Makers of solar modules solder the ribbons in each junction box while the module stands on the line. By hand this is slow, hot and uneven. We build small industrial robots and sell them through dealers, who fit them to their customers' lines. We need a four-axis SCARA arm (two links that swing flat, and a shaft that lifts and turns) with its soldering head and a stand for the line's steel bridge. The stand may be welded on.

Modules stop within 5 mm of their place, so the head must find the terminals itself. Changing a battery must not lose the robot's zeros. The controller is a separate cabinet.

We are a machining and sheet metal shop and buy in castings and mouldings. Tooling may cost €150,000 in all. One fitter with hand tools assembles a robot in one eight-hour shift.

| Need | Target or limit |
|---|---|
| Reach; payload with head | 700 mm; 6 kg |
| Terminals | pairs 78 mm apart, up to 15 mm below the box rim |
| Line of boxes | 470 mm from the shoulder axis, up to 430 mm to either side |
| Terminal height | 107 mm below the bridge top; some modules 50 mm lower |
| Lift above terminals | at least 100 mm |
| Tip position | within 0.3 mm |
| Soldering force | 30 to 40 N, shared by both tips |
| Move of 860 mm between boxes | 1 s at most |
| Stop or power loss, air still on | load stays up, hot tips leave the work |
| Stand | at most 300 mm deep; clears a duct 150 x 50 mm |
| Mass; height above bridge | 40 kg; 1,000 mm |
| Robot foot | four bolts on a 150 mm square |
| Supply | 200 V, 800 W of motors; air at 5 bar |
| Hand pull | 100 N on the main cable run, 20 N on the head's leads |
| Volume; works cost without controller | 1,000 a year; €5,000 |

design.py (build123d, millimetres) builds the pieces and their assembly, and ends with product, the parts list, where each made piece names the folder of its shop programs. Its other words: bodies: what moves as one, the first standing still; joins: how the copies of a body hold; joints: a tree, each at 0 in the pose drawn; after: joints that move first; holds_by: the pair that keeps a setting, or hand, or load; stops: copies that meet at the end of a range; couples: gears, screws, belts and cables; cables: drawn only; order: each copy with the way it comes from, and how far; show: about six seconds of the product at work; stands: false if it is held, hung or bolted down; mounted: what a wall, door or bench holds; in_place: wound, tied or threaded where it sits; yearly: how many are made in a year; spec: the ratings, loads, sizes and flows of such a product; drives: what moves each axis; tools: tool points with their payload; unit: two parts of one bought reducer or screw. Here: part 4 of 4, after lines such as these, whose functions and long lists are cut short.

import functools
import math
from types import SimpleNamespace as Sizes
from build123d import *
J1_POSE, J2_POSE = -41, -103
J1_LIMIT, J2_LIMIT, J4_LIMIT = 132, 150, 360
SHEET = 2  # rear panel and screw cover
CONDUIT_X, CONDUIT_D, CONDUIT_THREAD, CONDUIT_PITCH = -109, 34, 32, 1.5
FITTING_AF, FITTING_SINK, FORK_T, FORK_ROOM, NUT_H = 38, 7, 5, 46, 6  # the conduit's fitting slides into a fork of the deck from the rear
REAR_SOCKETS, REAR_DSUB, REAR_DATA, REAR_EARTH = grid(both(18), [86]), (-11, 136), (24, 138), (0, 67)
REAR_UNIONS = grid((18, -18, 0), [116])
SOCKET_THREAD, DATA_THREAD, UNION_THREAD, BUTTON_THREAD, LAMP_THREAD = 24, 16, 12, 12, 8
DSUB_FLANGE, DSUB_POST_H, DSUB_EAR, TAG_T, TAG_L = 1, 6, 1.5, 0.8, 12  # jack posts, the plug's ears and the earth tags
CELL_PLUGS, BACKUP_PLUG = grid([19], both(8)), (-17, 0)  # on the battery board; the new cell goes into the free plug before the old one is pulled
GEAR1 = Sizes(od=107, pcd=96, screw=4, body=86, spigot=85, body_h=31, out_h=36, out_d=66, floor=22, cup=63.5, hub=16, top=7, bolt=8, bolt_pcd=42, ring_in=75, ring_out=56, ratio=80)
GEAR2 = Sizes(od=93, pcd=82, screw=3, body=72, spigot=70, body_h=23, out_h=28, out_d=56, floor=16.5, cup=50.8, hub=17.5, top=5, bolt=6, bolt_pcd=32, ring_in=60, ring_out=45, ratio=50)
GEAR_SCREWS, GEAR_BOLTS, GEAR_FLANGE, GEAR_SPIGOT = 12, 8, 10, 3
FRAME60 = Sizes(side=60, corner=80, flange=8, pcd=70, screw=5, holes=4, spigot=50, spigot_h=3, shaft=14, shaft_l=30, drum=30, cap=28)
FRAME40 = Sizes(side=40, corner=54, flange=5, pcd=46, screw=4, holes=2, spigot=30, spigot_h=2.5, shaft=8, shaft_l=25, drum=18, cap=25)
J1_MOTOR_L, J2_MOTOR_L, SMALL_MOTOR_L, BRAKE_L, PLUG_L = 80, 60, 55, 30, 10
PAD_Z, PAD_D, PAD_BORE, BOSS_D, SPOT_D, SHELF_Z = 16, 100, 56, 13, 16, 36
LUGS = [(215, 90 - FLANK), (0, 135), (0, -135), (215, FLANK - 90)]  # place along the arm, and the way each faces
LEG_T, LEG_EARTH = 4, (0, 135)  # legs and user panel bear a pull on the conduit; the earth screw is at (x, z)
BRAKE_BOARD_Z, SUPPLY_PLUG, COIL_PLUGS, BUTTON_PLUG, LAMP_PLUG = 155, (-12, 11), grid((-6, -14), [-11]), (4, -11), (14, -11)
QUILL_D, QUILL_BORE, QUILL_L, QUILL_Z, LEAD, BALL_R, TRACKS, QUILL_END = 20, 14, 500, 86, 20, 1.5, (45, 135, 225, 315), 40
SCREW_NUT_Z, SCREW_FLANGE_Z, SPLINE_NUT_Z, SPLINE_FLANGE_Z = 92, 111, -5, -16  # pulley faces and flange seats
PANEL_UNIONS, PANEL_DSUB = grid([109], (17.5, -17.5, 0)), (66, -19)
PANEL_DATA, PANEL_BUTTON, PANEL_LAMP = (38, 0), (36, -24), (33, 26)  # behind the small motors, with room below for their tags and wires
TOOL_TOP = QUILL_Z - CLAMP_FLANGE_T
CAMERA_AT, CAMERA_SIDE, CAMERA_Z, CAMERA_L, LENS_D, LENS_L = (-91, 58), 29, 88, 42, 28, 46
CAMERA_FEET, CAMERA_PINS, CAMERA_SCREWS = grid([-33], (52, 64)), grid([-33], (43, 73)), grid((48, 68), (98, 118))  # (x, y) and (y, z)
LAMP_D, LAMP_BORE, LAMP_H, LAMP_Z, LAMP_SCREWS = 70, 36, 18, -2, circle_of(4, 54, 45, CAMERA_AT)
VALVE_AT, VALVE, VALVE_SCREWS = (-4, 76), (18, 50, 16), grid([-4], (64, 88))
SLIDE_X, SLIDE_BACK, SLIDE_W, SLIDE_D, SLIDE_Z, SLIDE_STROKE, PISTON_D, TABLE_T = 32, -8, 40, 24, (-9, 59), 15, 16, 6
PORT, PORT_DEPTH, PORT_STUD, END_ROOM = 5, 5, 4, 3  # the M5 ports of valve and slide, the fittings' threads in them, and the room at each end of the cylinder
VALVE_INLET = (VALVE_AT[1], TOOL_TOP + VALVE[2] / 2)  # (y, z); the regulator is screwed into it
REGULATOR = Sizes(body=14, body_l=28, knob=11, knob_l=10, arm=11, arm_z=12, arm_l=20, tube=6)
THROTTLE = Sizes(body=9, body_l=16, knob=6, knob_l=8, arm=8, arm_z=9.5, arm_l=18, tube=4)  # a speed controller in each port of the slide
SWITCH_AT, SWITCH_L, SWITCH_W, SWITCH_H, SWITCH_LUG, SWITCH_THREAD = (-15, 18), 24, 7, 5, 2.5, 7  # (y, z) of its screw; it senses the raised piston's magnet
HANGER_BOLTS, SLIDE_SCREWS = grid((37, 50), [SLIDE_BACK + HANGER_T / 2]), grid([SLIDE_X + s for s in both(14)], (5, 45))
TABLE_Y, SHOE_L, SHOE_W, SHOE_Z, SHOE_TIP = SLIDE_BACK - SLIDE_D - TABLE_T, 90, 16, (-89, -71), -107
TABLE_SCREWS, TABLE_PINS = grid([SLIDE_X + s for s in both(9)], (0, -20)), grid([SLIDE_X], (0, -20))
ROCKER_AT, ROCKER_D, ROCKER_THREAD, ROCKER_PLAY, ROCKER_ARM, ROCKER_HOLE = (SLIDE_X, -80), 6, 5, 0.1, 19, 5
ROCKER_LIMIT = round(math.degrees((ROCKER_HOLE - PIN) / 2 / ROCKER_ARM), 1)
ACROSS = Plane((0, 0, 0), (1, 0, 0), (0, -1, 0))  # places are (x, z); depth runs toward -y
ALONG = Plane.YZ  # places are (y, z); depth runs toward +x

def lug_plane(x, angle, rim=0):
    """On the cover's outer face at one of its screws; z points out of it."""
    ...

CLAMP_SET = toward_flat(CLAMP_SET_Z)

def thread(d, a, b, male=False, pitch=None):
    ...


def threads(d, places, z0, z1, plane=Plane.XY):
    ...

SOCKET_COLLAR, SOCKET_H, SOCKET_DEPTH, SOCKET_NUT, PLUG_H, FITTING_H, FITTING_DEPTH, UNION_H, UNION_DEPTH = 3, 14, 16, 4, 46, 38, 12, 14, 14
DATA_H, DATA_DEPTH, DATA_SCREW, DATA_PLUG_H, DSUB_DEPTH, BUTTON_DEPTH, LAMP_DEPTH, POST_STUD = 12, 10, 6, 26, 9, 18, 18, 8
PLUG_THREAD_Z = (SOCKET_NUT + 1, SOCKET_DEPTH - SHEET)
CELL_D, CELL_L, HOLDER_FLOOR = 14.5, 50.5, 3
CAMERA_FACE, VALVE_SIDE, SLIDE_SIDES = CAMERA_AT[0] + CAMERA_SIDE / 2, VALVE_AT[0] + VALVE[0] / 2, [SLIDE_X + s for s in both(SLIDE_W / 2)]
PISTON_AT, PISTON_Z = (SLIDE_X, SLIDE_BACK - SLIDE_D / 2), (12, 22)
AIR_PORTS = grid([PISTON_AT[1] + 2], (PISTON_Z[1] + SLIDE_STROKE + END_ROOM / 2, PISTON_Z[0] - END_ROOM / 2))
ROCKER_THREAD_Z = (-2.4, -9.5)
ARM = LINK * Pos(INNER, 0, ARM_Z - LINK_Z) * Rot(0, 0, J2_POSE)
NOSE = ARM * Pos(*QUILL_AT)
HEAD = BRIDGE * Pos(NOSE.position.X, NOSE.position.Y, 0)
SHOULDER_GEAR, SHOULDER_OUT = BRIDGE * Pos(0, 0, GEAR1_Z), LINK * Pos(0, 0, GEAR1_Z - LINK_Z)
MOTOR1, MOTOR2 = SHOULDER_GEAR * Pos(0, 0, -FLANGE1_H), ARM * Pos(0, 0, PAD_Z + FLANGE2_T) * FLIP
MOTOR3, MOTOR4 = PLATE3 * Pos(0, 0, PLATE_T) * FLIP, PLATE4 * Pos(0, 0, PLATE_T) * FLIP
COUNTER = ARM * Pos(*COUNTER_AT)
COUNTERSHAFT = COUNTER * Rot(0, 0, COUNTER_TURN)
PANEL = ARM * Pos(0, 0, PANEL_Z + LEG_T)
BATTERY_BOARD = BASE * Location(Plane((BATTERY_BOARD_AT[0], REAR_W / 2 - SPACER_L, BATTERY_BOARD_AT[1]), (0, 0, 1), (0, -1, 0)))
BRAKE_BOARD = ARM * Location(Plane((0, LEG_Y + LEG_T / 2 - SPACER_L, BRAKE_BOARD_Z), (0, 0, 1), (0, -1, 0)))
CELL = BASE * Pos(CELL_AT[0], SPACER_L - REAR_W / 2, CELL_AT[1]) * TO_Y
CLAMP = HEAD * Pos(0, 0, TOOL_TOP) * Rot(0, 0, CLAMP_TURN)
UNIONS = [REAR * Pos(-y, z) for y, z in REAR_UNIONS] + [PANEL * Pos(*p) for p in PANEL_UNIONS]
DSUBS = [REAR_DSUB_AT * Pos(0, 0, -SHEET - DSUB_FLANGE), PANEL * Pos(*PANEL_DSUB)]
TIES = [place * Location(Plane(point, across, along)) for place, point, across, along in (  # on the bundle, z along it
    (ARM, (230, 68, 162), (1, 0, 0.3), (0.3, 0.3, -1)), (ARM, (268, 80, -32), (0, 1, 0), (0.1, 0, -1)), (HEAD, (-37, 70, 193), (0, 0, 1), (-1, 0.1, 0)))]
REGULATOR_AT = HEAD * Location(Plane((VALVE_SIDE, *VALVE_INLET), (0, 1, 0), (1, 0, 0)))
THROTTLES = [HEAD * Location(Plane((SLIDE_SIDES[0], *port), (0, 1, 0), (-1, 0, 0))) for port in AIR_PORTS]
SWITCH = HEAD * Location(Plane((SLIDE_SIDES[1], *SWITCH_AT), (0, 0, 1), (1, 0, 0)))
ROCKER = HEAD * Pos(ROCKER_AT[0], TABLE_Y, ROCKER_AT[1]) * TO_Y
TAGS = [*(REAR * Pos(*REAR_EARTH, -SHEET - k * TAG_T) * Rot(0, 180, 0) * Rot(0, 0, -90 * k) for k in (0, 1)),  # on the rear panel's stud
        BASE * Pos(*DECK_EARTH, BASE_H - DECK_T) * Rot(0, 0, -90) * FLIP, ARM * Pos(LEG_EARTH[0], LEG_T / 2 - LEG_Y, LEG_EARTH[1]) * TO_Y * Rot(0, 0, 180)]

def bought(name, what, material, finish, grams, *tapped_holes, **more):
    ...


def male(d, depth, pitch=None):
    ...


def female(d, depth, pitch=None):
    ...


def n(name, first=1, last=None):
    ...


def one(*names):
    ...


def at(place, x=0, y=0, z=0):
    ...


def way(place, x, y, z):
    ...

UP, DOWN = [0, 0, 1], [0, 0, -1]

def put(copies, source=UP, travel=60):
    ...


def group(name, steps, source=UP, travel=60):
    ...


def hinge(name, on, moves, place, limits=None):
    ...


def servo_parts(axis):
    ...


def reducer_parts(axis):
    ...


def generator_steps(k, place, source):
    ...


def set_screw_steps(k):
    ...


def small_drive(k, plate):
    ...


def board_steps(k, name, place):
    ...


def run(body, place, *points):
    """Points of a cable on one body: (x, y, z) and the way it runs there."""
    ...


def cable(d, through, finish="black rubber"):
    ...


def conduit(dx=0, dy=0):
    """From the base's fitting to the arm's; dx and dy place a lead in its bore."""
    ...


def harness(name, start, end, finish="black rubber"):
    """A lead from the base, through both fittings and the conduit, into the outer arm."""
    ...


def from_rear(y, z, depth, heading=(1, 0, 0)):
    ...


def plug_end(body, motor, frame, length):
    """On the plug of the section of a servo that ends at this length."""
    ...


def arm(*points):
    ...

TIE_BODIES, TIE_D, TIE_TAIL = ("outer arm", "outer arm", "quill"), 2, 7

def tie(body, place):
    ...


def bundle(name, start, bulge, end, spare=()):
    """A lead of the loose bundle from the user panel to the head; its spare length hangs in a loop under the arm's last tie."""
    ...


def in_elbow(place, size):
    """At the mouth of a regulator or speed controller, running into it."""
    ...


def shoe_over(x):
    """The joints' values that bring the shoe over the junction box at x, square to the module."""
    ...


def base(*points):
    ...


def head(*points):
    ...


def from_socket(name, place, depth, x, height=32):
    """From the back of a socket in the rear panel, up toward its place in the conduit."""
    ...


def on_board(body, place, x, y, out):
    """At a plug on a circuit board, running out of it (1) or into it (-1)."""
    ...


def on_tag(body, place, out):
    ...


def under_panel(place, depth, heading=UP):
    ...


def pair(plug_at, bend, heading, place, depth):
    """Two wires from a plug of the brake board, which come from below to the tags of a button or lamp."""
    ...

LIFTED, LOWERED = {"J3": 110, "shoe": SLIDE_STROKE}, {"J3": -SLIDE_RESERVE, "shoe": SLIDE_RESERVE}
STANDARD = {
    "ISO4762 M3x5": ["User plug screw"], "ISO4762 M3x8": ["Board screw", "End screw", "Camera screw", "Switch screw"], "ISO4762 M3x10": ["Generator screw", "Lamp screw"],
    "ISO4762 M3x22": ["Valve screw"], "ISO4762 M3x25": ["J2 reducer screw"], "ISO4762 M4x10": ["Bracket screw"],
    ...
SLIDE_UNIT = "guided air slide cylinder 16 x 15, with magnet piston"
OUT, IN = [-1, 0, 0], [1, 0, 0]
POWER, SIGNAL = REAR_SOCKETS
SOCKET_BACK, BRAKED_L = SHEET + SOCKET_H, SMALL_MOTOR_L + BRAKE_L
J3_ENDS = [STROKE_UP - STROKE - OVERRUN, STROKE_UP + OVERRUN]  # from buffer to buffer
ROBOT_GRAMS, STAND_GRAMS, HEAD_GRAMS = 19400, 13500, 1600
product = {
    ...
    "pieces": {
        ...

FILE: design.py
        **bought("Controller plug", "keyed circular cable plug M24", "zinc", "black plastic", 60, thread(SOCKET_THREAD, *((0, 0, z) for z in PLUG_THREAD_Z), False, 1)),
        **bought("Socket nut", "panel nut M24 x 1", "brass", "nickel", 8, female(SOCKET_THREAD, SOCKET_NUT, 1)),
        **bought("Data socket", "Ethernet panel socket M12 X-coded, rear mounting M16 x 1.5, 48 V 0.5 A", "brass", "nickel", 18, male(DATA_THREAD, DATA_DEPTH, 1.5),
                 thread(12, (0, 0, -DATA_DEPTH), (0, 0, DATA_SCREW + 1 - DATA_DEPTH), False, 1)),
        **bought("Data socket nut", "panel nut M16 x 1.5", "brass", "nickel", 3, female(DATA_THREAD, 3, 1.5)), **bought("Data plug", "Ethernet cable plug M12 X-coded", "brass", "black plastic", 15, male(12, DATA_SCREW, 1)),
        **bought("User socket", "D-sub socket, 15 poles, 125 V 3 A", "steel", "nickel", 9), **bought("User plug", "D-sub plug, 15 poles, with hood", "ABS", "dark grey plastic", 18),
        **bought("Jack post", "D-sub jack post M3, hexagon 4.75 x 6", "brass", "nickel", 1, male(3, 6), *threads(3, [(0, 0)], DSUB_POST_H, DSUB_POST_H - 5)),
        **bought("Rear jack post", "D-sub jack post M3, hexagon 4.75 x 4", "brass", "nickel", 0.8, male(3, 6), *threads(3, [(0, 0)], DSUB_POST_H - SHEET, DSUB_POST_H - SHEET - 3.5)),
        **bought("Jack post nut", "hexagon nut M3", "steel", "zinc steel", 0.4, female(3, 2.4)),
        **bought("Air union", "push-in bulkhead union M12 for 6 mm tube, 10 bar", "brass", "nickel", 14, male(UNION_THREAD, UNION_DEPTH, 1)),
        **bought("Small air union", "push-in bulkhead union M12 for 4 mm tube, 10 bar", "brass", "nickel", 14, male(UNION_THREAD, UNION_DEPTH, 1)),
        **bought("Union nut", "panel nut M12 x 1", "brass", "nickel", 1.3, female(UNION_THREAD, 3, 1)), **bought("Button nut", "panel nut M12 x 1", "brass", "nickel", 1.3, female(BUTTON_THREAD, 3, 1)),
        **bought("Brake release button", "panel push button 12 mm, 24 V 2 A", "stainless steel", "stainless steel", 9, male(BUTTON_THREAD, BUTTON_DEPTH, 1)),
        **bought("Pilot lamp", "signal lamp 8 mm, LED, 24 V", "PC", "amber plastic", 4, male(LAMP_THREAD, LAMP_DEPTH, 0.75)), **bought("Lamp nut", "panel nut M8 x 0.75", "brass", "nickel", 1, female(LAMP_THREAD, 2.5, 0.75)),
        **bought("Conduit fitting", "swivel conduit fitting M32 x 1.5 for 34 mm conduit, with slit multi-cable insert", "PA6", "black plastic", 28, male(CONDUIT_THREAD, FITTING_DEPTH, CONDUIT_PITCH)),
        **bought("Conduit nut", "lock nut M32 x 1.5", "brass", "nickel", 14, female(CONDUIT_THREAD, NUT_H, CONDUIT_PITCH)),
        **bought("Earth tag", "ring terminal M4", "copper", "tin", 0.5), **bought("Earth nut", "hexagon nut M4", "steel", "zinc steel", 1, female(4, 3.2)),
        **bought("Cell holder", "clip holder for one AA cell", "PP", "black plastic", 5), **bought("Encoder cell", "primary lithium cell ER14505, 3.6 V, with lead and JST PH plug", "steel", "#5a3f92 plastic", 19),
        **bought("Camera", "machine vision camera 29 x 29 x 42, C mount, Gigabit Ethernet, powered over it with 48 V 3 W", "aluminium", "dark grey paint", 75, thread(25.4, (*CAMERA_AT, CAMERA_Z), (*CAMERA_AT, CAMERA_Z + 5), False, 0.794),
                 *threads(3, CAMERA_SCREWS, CAMERA_FACE, CAMERA_FACE - 6, ALONG)),
        **bought("Lens", "C mount lens 16 mm", "aluminium and glass", "black paint", 70, thread(25.4, (0, 0, 0), (0, 0, 4), True, 0.794)),
        **bought("Ring lamp", "LED ring lamp 70 mm, white, 24 V 5 W", "aluminium", "white plastic", 110, *threads(3, LAMP_SCREWS, LAMP_Z, LAMP_Z - 7)),
        **bought("Valve", "solenoid valve 5/2, spring return, 24 V 1 W, 1.5 to 7 bar, with silencers", "aluminium", "white plastic", 45, *threads(PORT, [VALVE_INLET], VALVE_SIDE, VALVE_SIDE - PORT_DEPTH, ALONG)),
        **bought("Regulator", "miniature air pressure regulator, screw-in M5, for 6 mm tube, 1 to 7 bar, self-relieving, with lock nut", "brass and PBT", "nickel", 22, male(PORT, PORT_STUD)),
        **bought("Speed controller", "meter-out air speed controller, elbow M5, for 4 mm tube, with lock nut", "brass and PBT", "nickel", 7, male(PORT, PORT_STUD)),
        **bought("Slide switch", "reed switch for air cylinders, 24 V 40 mA, with lead", "PA6", "black plastic", 3),
        **bought("Air slide", SLIDE_UNIT, "aluminium", "aluminium", 160, *threads(4, SLIDE_SCREWS, -SLIDE_BACK, 8 - SLIDE_BACK, ACROSS),
                 *threads(PORT, AIR_PORTS, SLIDE_SIDES[0], SLIDE_SIDES[0] + PORT_DEPTH, ALONG), *threads(3, [SWITCH_AT], SLIDE_SIDES[1], SLIDE_SIDES[1] - SWITCH_THREAD, ALONG)),
        **bought("Air slide table", SLIDE_UNIT, "steel", "grey steel", 130, *threads(4, TABLE_SCREWS, -TABLE_Y, -TABLE_Y - TABLE_T + 0.5, ACROSS)),
        **bought("Soldering shoe", "twin-tip soldering shoe 24 V 60 W, tips on ceramic heat breaks, with thermostat, temperature sensor and thermal fuse", "stainless steel", "grey steel", 180),
        **bought("Rocker screw", "shoulder screw 6 x 16, M5, ISO 7379, 12.9", "alloy steel", "blackened steel", 7.3, thread(ROCKER_THREAD, *((0, 0, z) for z in ROCKER_THREAD_Z), True)),
        **{name: {"bought": what} for what, names in STANDARD.items() for name in names},
    },
    "bodies": {
        "base": one("Base"),
        "J1 rotor": one("J1 rotor", "J1 wave generator", "Motor key", "Generator washer", "Shaft end screw") + n("Generator screw", 1, 3),
        "inner link": one("Inner link", "J1 flexspline", "J1 reducer output", "J1 output O-ring", "J2 flexspline", "J2 reducer output", "J2 output O-ring", "Screw cover")
        + n("Shoulder screw", 1, 8) + n("Elbow screw", 1, 8) + n("Screw cover screw", 1, 4) + n("Arm stop", 3) + n("Stop screw", 3),
        "outer arm": one("Arm frame", "Arm cover", "J2 reducer housing", "J2 crossed rollers", "J2 lip seal", "J2 circular spline", "J2 input O-ring", "Elbow motor flange", "J2 stator", "J2 encoder", "J3 stator",
                         "J3 brake", "J3 encoder", "J4 stator", "J4 brake", "J4 encoder", "Stroke motor plate", "Roll motor plate", "J3 belt", "J4 first belt", "J4 second belt", "Countershaft block",
                         "Bearing outer ring", "Lower bearing outer ring", "Spline nut housing", "Spline nut bearing", "Screw nut bearing", "Nut carrier", "User panel", "User plug", "Data plug", "Brake board",
                         "Brake release button", "Button nut", "Pilot lamp", "Lamp nut", "Clip post", "Panel clip", "Clip screw", "Arm earth screw")
        + n("J2 reducer screw", 1, 12) + n("Elbow flange screw", 1, 4) + n("Motor screw", 5, 8) + n("Slot washer", 1, 8) + n("Plate screw", 1, 6) + n("Jack screw", 1, 2)
        + n("Small motor screw", 1, 4) + n("Block screw", 1, 2) + n("Block jack screw", 1, 2) + n("Housing screw", 1, 4) + n("Carrier screw", 1, 4) + n("Nut flange screw", 1, 12)
        + n("Panel leg", 1, 2) + n("Leg screw", 1, 4) + n("User panel screw", 1, 4) + n("Cover screw", 1, 4) + n("Arm stop", 4) + n("Stop screw", 4) + n("Conduit fitting", 2) + n("Conduit nut", 2)
        + n("User socket", 2) + n("Jack post", 1, 2) + n("User plug screw", 1, 2) + n("Data socket", 2) + n("Data socket nut", 2) + n("Air union", 3, 4) + n("Small air union", 2) + n("Union nut", 4, 6)
        + n("Standoff", 5, 8) + n("Board screw", 5, 8) + n("Earth tag", 4),
        "J2 rotor": one("J2 rotor", "J2 wave generator") + n("Motor key", 2) + n("Generator washer", 2) + n("Shaft end screw", 2) + n("Generator screw", 4, 6),
        "J3 rotor": one("J3 rotor", "J3 motor pulley") + n("Pulley set screw", 1, 2),
        "screw nut": one("Screw nut", "Screw nut pulley") + n("Nut pulley screw", 1, 4),
        "J4 rotor": one("J4 rotor", "J4 motor pulley") + n("Pulley set screw", 3, 4),
        "countershaft": one("Countershaft", "Countershaft pinion", "Countershaft pulley", "Countershaft key", "End washer", "End screw", "Bearing inner ring", "Lower bearing inner ring") + n("Pulley set screw", 5, 6),
        "spline nut": one("Spline nut", "Spline nut wiper", "Spline nut pulley") + n("Spline pulley screw", 1, 4),
        "quill": one("Quill", "Collar set screw", "Tool clamp", "Clamp set screw", "Tool plate", "Camera bracket", "Lamp bracket", "Cable bracket", "Head clip", "Clip nut", "Camera", "Lens", "Ring lamp", "Valve",
                     "Regulator", "Slide bracket", "Air slide", "Slide switch", "Switch screw") + n("Speed controller", 1, 2) + n("Stop collar", 1, 2) + n("Buffer", 1, 2) + n("Head dowel", 1, 7) + n("Clip screw", 2)
        + n("Pinch screw", 1, 4) + n("Clamp screw", 1, 4) + n("Bracket screw", 1, 6) + n("Camera screw", 1, 4) + n("Lamp screw", 1, 4) + n("Valve screw", 1, 2) + n("Slide bracket screw", 1, 2) + n("Slide screw", 1, 4),
        "shoe": one("Air slide table", "Shoe holder", "Rocker screw") + n("Holder screw", 1, 4) + n("Head dowel", 8, 11),
        "rocker": one("Soldering shoe"),
    },
    "joins": [
        *[[f"Riser tube-{k}", other, "weld"] for k in (1, 2) for other in ["Riser top-1", *n("Riser cap", 2 * k - 1, 2 * k)]],
        *[[c, "Adapter plate-1", "press"] for c in n("Dowel", 1, 2)],
        *[[c, "Panel leg-1" if c in n("Standoff", 5, 8) else "Rear panel-1", "press"] for c in n("Standoff", 1, 10)],  # clinched: the sheet flows into a groove under the head
        *[[c, "Countershaft-1", "press"] for c in one("Bearing inner ring", "Lower bearing inner ring")],  # the outer rings slide in their bore
        *[[c, f"{seat_in}-1", "press"] for seat_in, first, last in (("Tool plate", 1, 5), ("Slide bracket", 6, 7), ("Shoe holder", 8, 11)) for c in n("Head dowel", first, last)],
        *[[c, "Quill-1", "clamp"] for c in n("Stop collar", 1, 2) + one("Tool clamp")], *[[c, "Quill-1", "press"] for c in n("Buffer", 1, 2)],
        ["Encoder cell-1", "Cell holder-1", "press"],  # the holder's clips grip it
    ],
    "joints": [
        hinge("J1", "base", "inner link", SHOULDER_GEAR, [-J1_LIMIT - J1_POSE, J1_LIMIT - J1_POSE]),
        hinge("J2", "inner link", "outer arm", ARM, [-J2_LIMIT - J2_POSE, J2_LIMIT - J2_POSE]),
        # The robot's own range. With this head the controller's soft limits are -360 and +30: the bundle then goes 216 degrees round the quill at most, and stays clear of it
        hinge("J4", "outer arm", "spline nut", NOSE, [-J4_LIMIT, J4_LIMIT]),
        {"name": "J3", "type": "slide", "on": "spline nut", "moves": "quill", "at": at(NOSE, z=SPLINE_FLANGE_Z), "axis": UP, "range": J3_ENDS},
        {"name": "shoe", "type": "slide", "on": "quill", "moves": "shoe", "at": at(HEAD, *PISTON_AT), "axis": UP, "range": [0, SLIDE_STROKE]},
        {"name": "rocker", "type": "hinge", "on": "shoe", "moves": "rocker", "at": at(ROCKER, z=SHOE_W / 2), "axis": [0, 1, 0], "range": [-ROCKER_LIMIT, ROCKER_LIMIT], "after": {"shoe": SLIDE_STROKE}, "holds_by": "load"},
        hinge("J1 rotor", "base", "J1 rotor", MOTOR1), hinge("J2 rotor", "outer arm", "J2 rotor", MOTOR2), hinge("J3 rotor", "outer arm", "J3 rotor", MOTOR3), hinge("J4 rotor", "outer arm", "J4 rotor", MOTOR4),
        hinge("screw nut", "outer arm", "screw nut", NOSE * Pos(0, 0, SCREW_FLANGE_Z)), hinge("countershaft", "outer arm", "countershaft", COUNTER * Pos(0, 0, SHELF_Z)),
    ],
    "stops": [{"joint": "J3", "at": J3_ENDS[1], "between": ["Buffer-1", "Spline nut wiper-1"]}, {"joint": "J3", "at": J3_ENDS[0], "between": ["Buffer-2", "Screw nut-1"]}],
    "couples": [
        {"follows": "J1 rotor", "drive": "J1", "ratio": -GEAR1.ratio, "between": one("J1 wave generator", "J1 flexspline"), "unit": True},
        {"follows": "J2 rotor", "drive": "J2", "ratio": GEAR2.ratio, "between": one("J2 wave generator", "J2 flexspline"), "unit": True},
        # When J4 turns, the J3 motor turns the screw nut with it, or the quill would climb 20 a turn; a couple has one driver only
        {"follows": "screw nut", "drive": "J3", "ratio": -360 / LEAD, "between": one("Screw nut", "Quill"), "unit": True},
        {"follows": "J3 rotor", "drive": "screw nut", "between": one("J3 motor pulley", "Screw nut pulley"), "belt": "J3 belt-1"},
        {"follows": "countershaft", "drive": "J4", "between": one("Countershaft pinion", "Spline nut pulley"), "belt": "J4 second belt-1"},
        {"follows": "J4 rotor", "drive": "countershaft", "between": one("J4 motor pulley", "Countershaft pulley"), "belt": "J4 first belt-1"},
    ],
    "drives": [
        {"joint": "J1", "by": one("J1 stator", "J1 rotor"), "rated": 62, "peak": 134, "speed": 375},  # the reducer's limits; the motor gives 1.27 x 80 x 0.75 = 76
        {"joint": "J2", "by": one("J2 stator", "J2 rotor"), "rated": 24, "peak": 55, "speed": 600},  # 0.64 x 50 x 0.75
        {"joint": "J3", "by": one("J3 stator", "J3 rotor"), "rated": 130, "peak": 390, "speed": 1100, "brake": True, "with": "J4"},  # 0.32 x 1.5 x 2 pi / 0.02 x 0.87; the brake holds 150 N
        # Its brake holds 5 N m, and keeps the quill from spiralling down through the braked screw nut: a full payload asks 0.2
        {"joint": "J4", "by": one("J4 stator", "J4 rotor"), "rated": 4.5, "peak": 9, "speed": 2000, "brake": True},  # 0.32 x 15.7 x 0.94 = 4.7; the peak is held to the belts' working pull
        {"joint": "shoe", "by": one("Air slide", "Air slide table"), "rated": 85, "peak": 120, "speed": 200},  # bore 16 at 5 and 7 bar; for soldering the regulator is set to 2 bar, 34 N
    ],
    "tools": [{"on": "Quill-1", "at": at(HEAD, z=QUILL_Z), "payload_kg": 6}],
    # Supply rails, all from the controller, which is left out. Its two-channel stop circuit cuts the four servo stages, the brake output and the tool rail, and leaves the service rail live.
    #   200 V three-phase and earth from stages 1 to 4: J1 2.8 A (8.5 peak), J2 1.5 A (4.5), J3 and J4 1.1 A (3.3); power socket, 10 A a pole; 0.75 mm2 leads to each motor's plug.
    #   24 V 1.5 A brake output: power socket, brake lead, brake board (1 A fuse); from there to the J3 and J4 brakes (0.3 A each) and the pilot lamp.
    #   24 V 1.5 A service rail: power socket, brake lead, brake board (1 A fuse), release button, which frees both brakes while it is held, after a stop too.
    #   5 V 0.6 A and serial data for the four encoders: encoder socket, one lead to each encoder.
    #   3.6 V 0.2 mA keeps their counts: cell, battery board, backup lead, and from the encoder socket in the same leads. The board has two cell plugs, each behind its own fuse and diodes,
    #     so the cell is changed with the controller off and the counts are kept.
    #   Earth: power socket to each motor, to the rear panel's stud, from there to the base's deck, and through the conduit to a leg of the outer arm.
    #   24 V tool rail, fused at 4 A, on two pins each way, and I/O: user socket on the base, user cable (15 x 0.34 mm2), user socket on the arm, bundle; ring lamp 5 W, valve 1 W,
    #     shoe 60 W. The shoe's temperature sensor and the slide's switch go back to inputs; J1, J2 and J4 move only while the switch says that the shoe is up, and J3 has lifted the tips out of the box. The boxes' terminals come tinned, so the head feeds no solder.
    #   Gigabit Ethernet with 48 V 3 W for the camera: data socket on the base, data lead, data socket on the arm, bundle.
    #   Air at 5 bar: three unions on the base, tubes, three unions on the arm; from one of them bundle, regulator, valve, speed controllers, air slide.
    #     A stop leaves the air on, and without current the valve's spring sends it under the piston: 29 N at 2 bar lift the shoe's 4 N off the work.
    #     Both speed controllers throttle the air that leaves, and are set to 200 mm/s, at which the shoe lands with 0.008 J.
    # The harness is made on a bench and changed whole, with its conduit, fittings, sockets, plugs and user panel: the base's fitting slides into the deck's fork, and the sockets go into the rear panel from inside.
    "cables": [
        cable(CONDUIT_D, conduit(), "black plastic"),
        cable(5, from_rear(*POWER, SOCKET_BACK) + plug_end("base", MOTOR1, FRAME60, J1_MOTOR_L)),  # J1 power
        cable(4, from_rear(*SIGNAL, SOCKET_BACK) + plug_end("base", MOTOR1, FRAME60, J1_MOTOR_L + FRAME60.cap)),  # J1 encoder
        cable(3, from_rear(POWER[0] - 6, POWER[1] - 7, SOCKET_BACK) + base(((-104, -12, 77), (0, 1, 0))) + on_tag("base", TAGS[0], -1), "green plastic"),  # earth of the rear panel
        cable(3, on_tag("base", TAGS[1], 1) + base(((-84, 13, 62), IN), ((-57, 14, 90), UP)) + on_tag("base", TAGS[2], -1), "green plastic"),  # earth of the base
        harness(*from_socket("earth", POWER, SOCKET_BACK, -104), arm(((3, -6, 165), (0, -0.6, -1))) + on_tag("outer arm", TAGS[3], -1), "green plastic"),  # earth of the outer arm
        cable(2.5, run("base", CELL, ((0, -CELL_L / 2, HOLDER_FLOOR + CELL_D / 2), (0, -1, 0))) + base(((-71, -8, 146), (0, 1, 0))) + on_board("base", BATTERY_BOARD, *CELL_PLUGS[0], -1), "red plastic"),  # cell
        cable(3, on_board("base", BATTERY_BOARD, *BACKUP_PLUG, 1) + base(((-100, 14, 92), OUT)) + from_rear(SIGNAL[0], SIGNAL[1] + 7, SOCKET_BACK, OUT)),  # backup, into the encoder leads
        harness(*from_socket("J2 power", POWER, SOCKET_BACK, -96), arm(((-25, 0, 150), (-1, 0, -1)), ((-58, -2, 91), DOWN), ((-52.5, -0.5, 78), (1, 0.1, -1))) + plug_end("outer arm", MOTOR2, FRAME60, J2_MOTOR_L)),
        harness(*from_socket("J3 power", POWER, SOCKET_BACK, -90), arm(((18, 14, 150), (0.4, 0.3, -1))) + plug_end("outer arm", MOTOR3, FRAME40, SMALL_MOTOR_L)),
        harness(*from_socket("J4 power", POWER, SOCKET_BACK, -84), arm(((18, -14, 140), (0.4, -0.3, -1))) + plug_end("outer arm", MOTOR4, FRAME40, SMALL_MOTOR_L)),
        harness(*from_socket("brakes", POWER, SOCKET_BACK, -100), on_board("outer arm", BRAKE_BOARD, *SUPPLY_PLUG, -1)),
        harness(*from_socket("J2 encoder", SIGNAL, SOCKET_BACK, -96), arm(((-25, 8, 160), (-1, 0, -1)), ((-55, 4, 117), (0, -0.2, -1)), ((-51, 1, 106), (1, -0.2, -1))) + plug_end("outer arm", MOTOR2, FRAME60, J2_MOTOR_L + FRAME60.cap)),
        harness(*from_socket("J3 encoder", SIGNAL, SOCKET_BACK, -90), arm(((18, 10, 177), (1, 0.2, 0)), ((36, 17, 185), (1, 0.7, 0.6))) + plug_end("outer arm", MOTOR3, FRAME40, BRAKED_L + FRAME40.cap)),
        harness(*from_socket("J4 encoder", SIGNAL, SOCKET_BACK, -100), arm(((20, -4, 170), (1, -0.5, -0.5)), ((36, -15, 170), (0.7, -1, 0.4))) + plug_end("outer arm", MOTOR4, FRAME40, BRAKED_L + FRAME40.cap)),
        harness("user", from_rear(*REAR_DSUB, SHEET + DSUB_FLANGE + DSUB_DEPTH, (1, 0.5, 1)), arm(((22, -8, 175), (1, -0.25, 0))) + under_panel((PANEL_DSUB[0] - 11, PANEL_DSUB[1] + 3), DSUB_DEPTH, (0.7, -0.1, 1)), "grey plastic"),
        harness("data", from_rear(*REAR_DATA, SHEET + DATA_H, (1, -1.1, 0)), arm(((17, -4, 173), (1, 0.2, 0))) + under_panel(PANEL_DATA, LEG_T + DATA_H), "green plastic"),

        *[harness(f"air {k + 1}", from_rear(*rear, UNION_DEPTH) + base(((-99, 0.75 * rear[0], 136), (0, -rear[0] / 45, 1))), arm(((28, -24, z + 2), (0.7, -0.6, -0.3)), ((78, -51, z), IN), ((115, top[1] - 17, z + 19), (0, 0.8, 0.7))) + under_panel(top, UNION_DEPTH), "blue plastic")
          for k, (rear, top, z) in enumerate(zip(REAR_UNIONS, PANEL_UNIONS, (128, 135, 141)))],  # round the J4 motor
        *[cable(3, on_board("outer arm", BRAKE_BOARD, *plug_at, 1) + arm(bend) + plug_end("outer arm", motor, FRAME40, BRAKED_L))
          for plug_at, bend, motor in zip(COIL_PLUGS, (((24, 15, 155), (1, 0, 0.5)), ((19, -8, 145), (0.6, -1, 0.1))), (MOTOR3, MOTOR4))],  # brake coils
        *pair(BUTTON_PLUG, (29, -2, 159), (0.3, -1, 0), PANEL_BUTTON, BUTTON_DEPTH),  # release button
        *pair(LAMP_PLUG, (22, 19, 169), IN, PANEL_LAMP, LAMP_DEPTH),  # pilot lamp
        bundle("camera", run("outer arm", PANEL, ((*PANEL_DATA, DATA_DEPTH - LEG_T + DATA_PLUG_H), UP)) + arm(((54, -3, 255), (1, 0, 0))), (252, 86),
               head(((CAMERA_AT[0], CAMERA_AT[1] + 5, CAMERA_Z + CAMERA_L + 6), (0, -1, 0)))),
        bundle("lamp", run("outer arm", DSUBS[1], ((-1, 0, 22), UP)), (224, 100),
               head(((-112, 80, 100), (-0.5, -0.1, -1)), ((-142, 58, 5), DOWN), ((CAMERA_AT[0] - LAMP_D / 2, CAMERA_AT[1], LAMP_Z - 9), IN))),
        bundle("shoe", run("outer arm", DSUBS[1], ((-7, 0, 22), UP)), (240, 92),
               head(((-84, 84, 84), (0.2, 0, -1)), ((-64, 52, 52), (0, -1, -0.2)), ((-56, -10, 38), (0.5, -1, -0.4)), ((-12, -40, 0), (0.6, -0.1, -1)), ((2, -34, -40), DOWN))
               + run("rocker", HEAD, ((SLIDE_X - 30, TABLE_Y + SHOE_W / 2, SHOE_Z[1]), DOWN))),
        bundle("air", run("outer arm", UNIONS[3], ((0, 0, UNION_H), UP)) + arm(((130, 28, 241), (1, 0.5, -0.1))), (272, 76),
               head(((-62, 81, 131), (1, 0.1, -0.3)), ((-34, 102, 110), (0.7, 1, -0.7)), ((-5, 120, 90), (1, 0, -0.3))) + in_elbow(REGULATOR_AT, REGULATOR)),
        bundle("valve", run("outer arm", DSUBS[1], ((4, 0, 22), UP)), (284, 70),
               head(((-72, 82, 118), (1, 0, -0.7)), ((-22, 114, 96), (1, 0.4, -0.4)), ((VALVE_AT[0], VALVE_AT[1] + VALVE[1] / 2, TOOL_TOP + 8), (0, -1, 0)))),
        bundle("switch", run("outer arm", DSUBS[1], ((8, 0, 22), UP)), (262, 80),
               head(((-82, 90, 84), (0.2, 0, -1)), ((-54, 50, 61), (0, -1, 0)), ((-51, 19, 62), (0.2, -1, 0)), ((-35, 10, 62), IN), ((48, 10, 62), IN), ((61, -4, 59), (0, -1, -0.5))) + run("quill", SWITCH, ((SWITCH_L, 0, SWITCH_H / 2), OUT)),
               spare=(((104, -5, 258), (0.7, 0.7, -0.8)), ((130, 36, 204), (-0.1, 0.7, -1)))),
        *[cable(4, head(((VALVE_AT[0] - VALVE[0] / 2, y, TOOL_TOP + 9), OUT), ((-31, y - 18, 95), (0, -1, 0.2)), ((-42 - k, 14, 92), (-0.6, -1, -0.5)), ((-50 - k, 0, 70), DOWN),
                        ((-12, 14, port[1]), IN)) + in_elbow(place, THROTTLE)) for k, y, port, place in zip((0, 5), (70, 82), AIR_PORTS, THROTTLES)],  # valve to slide
        *map(tie, TIE_BODIES, TIES),
    ],
    # Screws go in with medium threadlocker, and the reducers' output screws and the motors' spigots with sealant against the grease; neither is listed as a join
    # Only those of the arm cover and the user plug go in dry, at 0.3 N m, so that the PC-ABS and ABS under their heads neither crack nor creep.
    "order": [
        {"put": one("Riser top")}, put(n("Riser tube", 1, 2), DOWN), put(["Riser cap-1", "Riser cap-3"], [0, -1, 0]), put(["Riser cap-2", "Riser cap-4"], [0, 1, 0]),
        put(one("Adapter plate")), put(n("Adapter screw", 1, 4)), put(n("Dowel", 1, 2)),
        *group("base", [{"put": one("Base")}, put(n("Earth tag", 3), DOWN, 180), put(n("Earth screw", 2), DOWN, 180)]), put(n("Foot washer", 1, 4)), put(n("Foot screw", 1, 4)),
        *group("J1 drive", [{"put": one("Shoulder motor flange")}, put(servo_parts("J1"), DOWN), put(n("Motor screw", 1, 4), DOWN, 130), *generator_steps(1, MOTOR1, UP)], UP, 150),
        put(one("J1 input O-ring")), put(reducer_parts("J1")), put(n("J1 reducer screw", 1, GEAR_SCREWS)), put(one("J1 output O-ring")),
        put(n("Arm stop", 1, 2)), put(n("Stop screw", 1, 2)),
        *group("link", [{"put": one("Inner link")}, put(n("Arm stop", 3), DOWN), put(n("Stop screw", 3), DOWN)]),
        put(n("Shoulder screw", 1, GEAR_BOLTS)), put(one("Screw cover")), put(n("Screw cover screw", 1, 4)),
        put(one("J2 output O-ring")), put(reducer_parts("J2")), put(n("Elbow screw", 1, GEAR_BOLTS), DOWN), put(one("J2 input O-ring")),
        put(one("Arm frame")), put(n("J2 reducer screw", 1, GEAR_SCREWS), UP, 110), put(n("Arm stop", 4), DOWN), put(n("Stop screw", 4), DOWN),
        *group("J2 drive", [{"put": one("Elbow motor flange")}, put(servo_parts("J2")), put(n("Motor screw", 5, 8), UP, 110), *generator_steps(2, MOTOR2, DOWN)], UP, 110), put(n("Elbow flange screw", 1, 4), UP, 110),
        *group("spline nut", [{"put": one("Spline nut housing")}, put(one("Spline nut bearing", "Spline nut", "Spline nut wiper"), UP, 100), put(n("Nut flange screw", 1, 6)),
                              put(one("Spline nut pulley")), put(n("Spline pulley screw", 1, 4))], DOWN), put(n("Housing screw", 1, 4), DOWN),
        *group("countershaft", [{"put": one("Countershaft block")}, put(one("Countershaft pinion"), way(ARM, -1, 0, 0), 40),
                                *group("shaft and bearing", [{"put": one("Countershaft")}, put(one("Bearing outer ring", "Bearing inner ring"))], UP, 70),
                                put(one("Lower bearing outer ring", "Lower bearing inner ring"), DOWN), *set_screw_steps(3), put(one("Countershaft key"), way(COUNTERSHAFT, 1, 0, 0), 10),
                                put(one("Countershaft pulley")), put(one("End washer")), put(one("End screw")), put(n("Block jack screw", 1, 2), way(ARM, -1, 0, 0), 25),
                                {"put": one("J4 second belt"), "in_place": "wound"}],  # each belt is endless: it is slipped on slack, this one over the finished block's foot, and then tightened
               UP, 100), put(n("Slot washer", 7, 8)), put(n("Block screw", 1, 2)),
        *small_drive(2, "Roll motor plate"), {"put": one("J4 first belt"), "in_place": "wound"},
        *small_drive(1, "Stroke motor plate"), {"put": one("J3 belt"), "in_place": "wound"},
        *group("quill", [{"put": one("Nut carrier")}, put(one("Screw nut bearing", "Screw nut", "Quill"), UP, 420), put(n("Nut flange screw", 7, 12)),
                         put(one("Screw nut pulley"), DOWN, 400), put(n("Nut pulley screw", 1, 4), DOWN)], UP, 420), put(n("Carrier screw", 1, 4)),
        put(n("Buffer", 1), DOWN, 80), put(n("Stop collar", 1), DOWN, 80), put(n("Pinch screw", 1), way(CLAMP, 0, 1, 0), 25),
        *group("board leg", [{"put": n("Panel leg", 1)}, *board_steps(2, "Brake board", BRAKE_BOARD)], UP, 200),
        *group("earth leg", [{"put": n("Panel leg", 2)}, put(n("Earth tag", 4), way(ARM, 0, 1, 0), 10), put(one("Arm earth screw"), way(ARM, 0, 1, 0), 10)], UP, 200), put(n("Leg screw", 1, 4), UP, 200),
        *group("user panel", [{"put": one("User panel")}, put(n("Conduit fitting", 2) + n("Air union", 3, 4) + n("Small air union", 2) + n("User socket", 2) + one("Brake release button", "Pilot lamp", "Clip post")),
                              put(n("Union nut", 4, 6) + n("Conduit nut", 2) + n("Data socket", 2) + one("Button nut", "Lamp nut"), DOWN), put(n("Jack post", 1, 2) + n("Data socket nut", 2))]), put(n("User panel screw", 1, 4)),
        put(one("Arm cover"), UP, 200), *[put(n("Cover screw", k + 1), way(ARM, *lug_plane(*lug).z_dir), 20) for k, lug in enumerate(LUGS)], put(one("User plug", "Data plug")), put(n("User plug screw", 1, 2)),
        put(n("Buffer", 2)), put(n("Stop collar", 2)), put(one("Collar set screw"), way(CLAMP, *CLAMP_SET.z_dir), 20), put(n("Pinch screw", 2), way(CLAMP, 0, 1, 0), 25),
        *group("harness end", [{"put": n("Conduit fitting", 1)}, put(n("Conduit nut", 1), DOWN, 20)], OUT),
        *group("rear panel", [{"put": one("Rear panel")}, *board_steps(1, "Battery board", BATTERY_BOARD), put(n("Standoff", 9, 10), [0, -1, 0], 12), put(one("Cell holder"), [0, 1, 0], 20),
                              put(n("Cell holder screw", 1, 2), [0, 1, 0], 20), put(one("Encoder cell"), [0, 1, 0], 20), put(one("Earth screw", "Small air union") + n("Air union", 1, 2), OUT),
                              put(n("Earth tag", 1), IN, 15), put(n("Earth tag", 2), IN, 15), put(n("Union nut", 1, 3) + one("Earth nut"), IN, 20),
                              *({"put": one(name), "path": [[SOCKET_DEPTH + 2, 0, 0], [0, math.copysign(1, -y), 0], [0, 0, -60]]} for name, (y, z) in zip(("Power socket", "Encoder socket"), REAR_SOCKETS)),
                              {"put": one("User socket", "Data socket"), "path": [[DATA_DEPTH + 2, 0, 0], [0, 0, 60]]}, put(n("Socket nut", 1, 2) + n("Rear jack post", 1, 2) + one("Data socket nut"), OUT, 20),
                              put(n("Jack post nut", 1, 2), IN, 20)], OUT, 100),
        put(n("Rear panel screw", 1, 4), OUT), put(n("Controller plug", 1, 2), OUT),
        *group("head", [{"put": one("Tool plate")}, put(n("Head dowel", 1, 5), UP, 20),
                        *group("camera", [{"put": one("Camera bracket")}, put(one("Camera"), OUT), put(n("Camera screw", 1, 4), IN, 20), put(one("Lens"), DOWN)]), put(n("Bracket screw", 1, 2)),
                        *group("lamp", [{"put": one("Lamp bracket")}, put(one("Ring lamp"), DOWN), put(n("Lamp screw", 1, 4), UP, 20)], DOWN), put(n("Bracket screw", 3, 4), DOWN),
                        put(one("Cable bracket")), put(n("Bracket screw", 5, 6)), *group("valve", [{"put": one("Valve")}, put(one("Regulator"), IN, 20)]), put(n("Valve screw", 1, 2)),
                        *group("slide", [{"put": one("Slide bracket")}, put(n("Head dowel", 6, 7), [0, 1, 0], 20), put(one("Air slide", "Air slide table"), [0, -1, 0]), put(n("Slide screw", 1, 4), [0, 1, 0], 30),
                                         put(n("Speed controller", 1, 2), OUT, 20), put(one("Slide switch"), IN, 20), put(one("Switch screw"), IN, 20)], DOWN),
                        put(n("Slide bracket screw", 1, 2)),
                        *group("shoe", [{"put": one("Shoe holder")}, put(n("Head dowel", 8, 11), [0, -1, 0], 20), put(one("Soldering shoe"), [0, 1, 0]), put(one("Rocker screw"), [0, 1, 0])], [0, -1, 0]),
                        put(n("Holder screw", 1, 4), [0, -1, 0], 20), put(one("Tool clamp")), put(n("Clamp screw", 1, 4))], DOWN),
        put(one("Clamp set screw"), way(CLAMP, *CLAMP_SET.z_dir), 20), put(n("Pinch screw", 3, 4), way(CLAMP, 0, 1, 0), 25),
        put(one("Panel clip")), put(n("Clip screw", 1)), put(one("Head clip"), OUT), put(n("Clip screw", 2), OUT), put(one("Clip nut"), IN, 20),
    ],
    "show": [
        {"light": True, "seconds": 0.3}, {"move": LIFTED, "seconds": 0.7},
        {"move": shoe_over(-428), "seconds": 1.3}, {"move": LOWERED, "seconds": 0.7}, {"move": LIFTED, "seconds": 0.6},
        {"move": shoe_over(410), "seconds": 1.5}, {"move": LOWERED, "seconds": 0.7}, {"move": LIFTED, "seconds": 0.6},
        {"move": {"J1": 0, "J2": 0, "J4": 0}, "seconds": 0.9}, {"move": LOWERED, "seconds": 0.6},
    ],
    "stands": False,
    "mounted": n("Riser tube", 1, 2),  # welded to the line's bridge
    "spec": {"grams": ROBOT_GRAMS + STAND_GRAMS + HEAD_GRAMS, "volts": 200, "watts": 800, "mates": [["Base-1", "holes 150"]]},
}
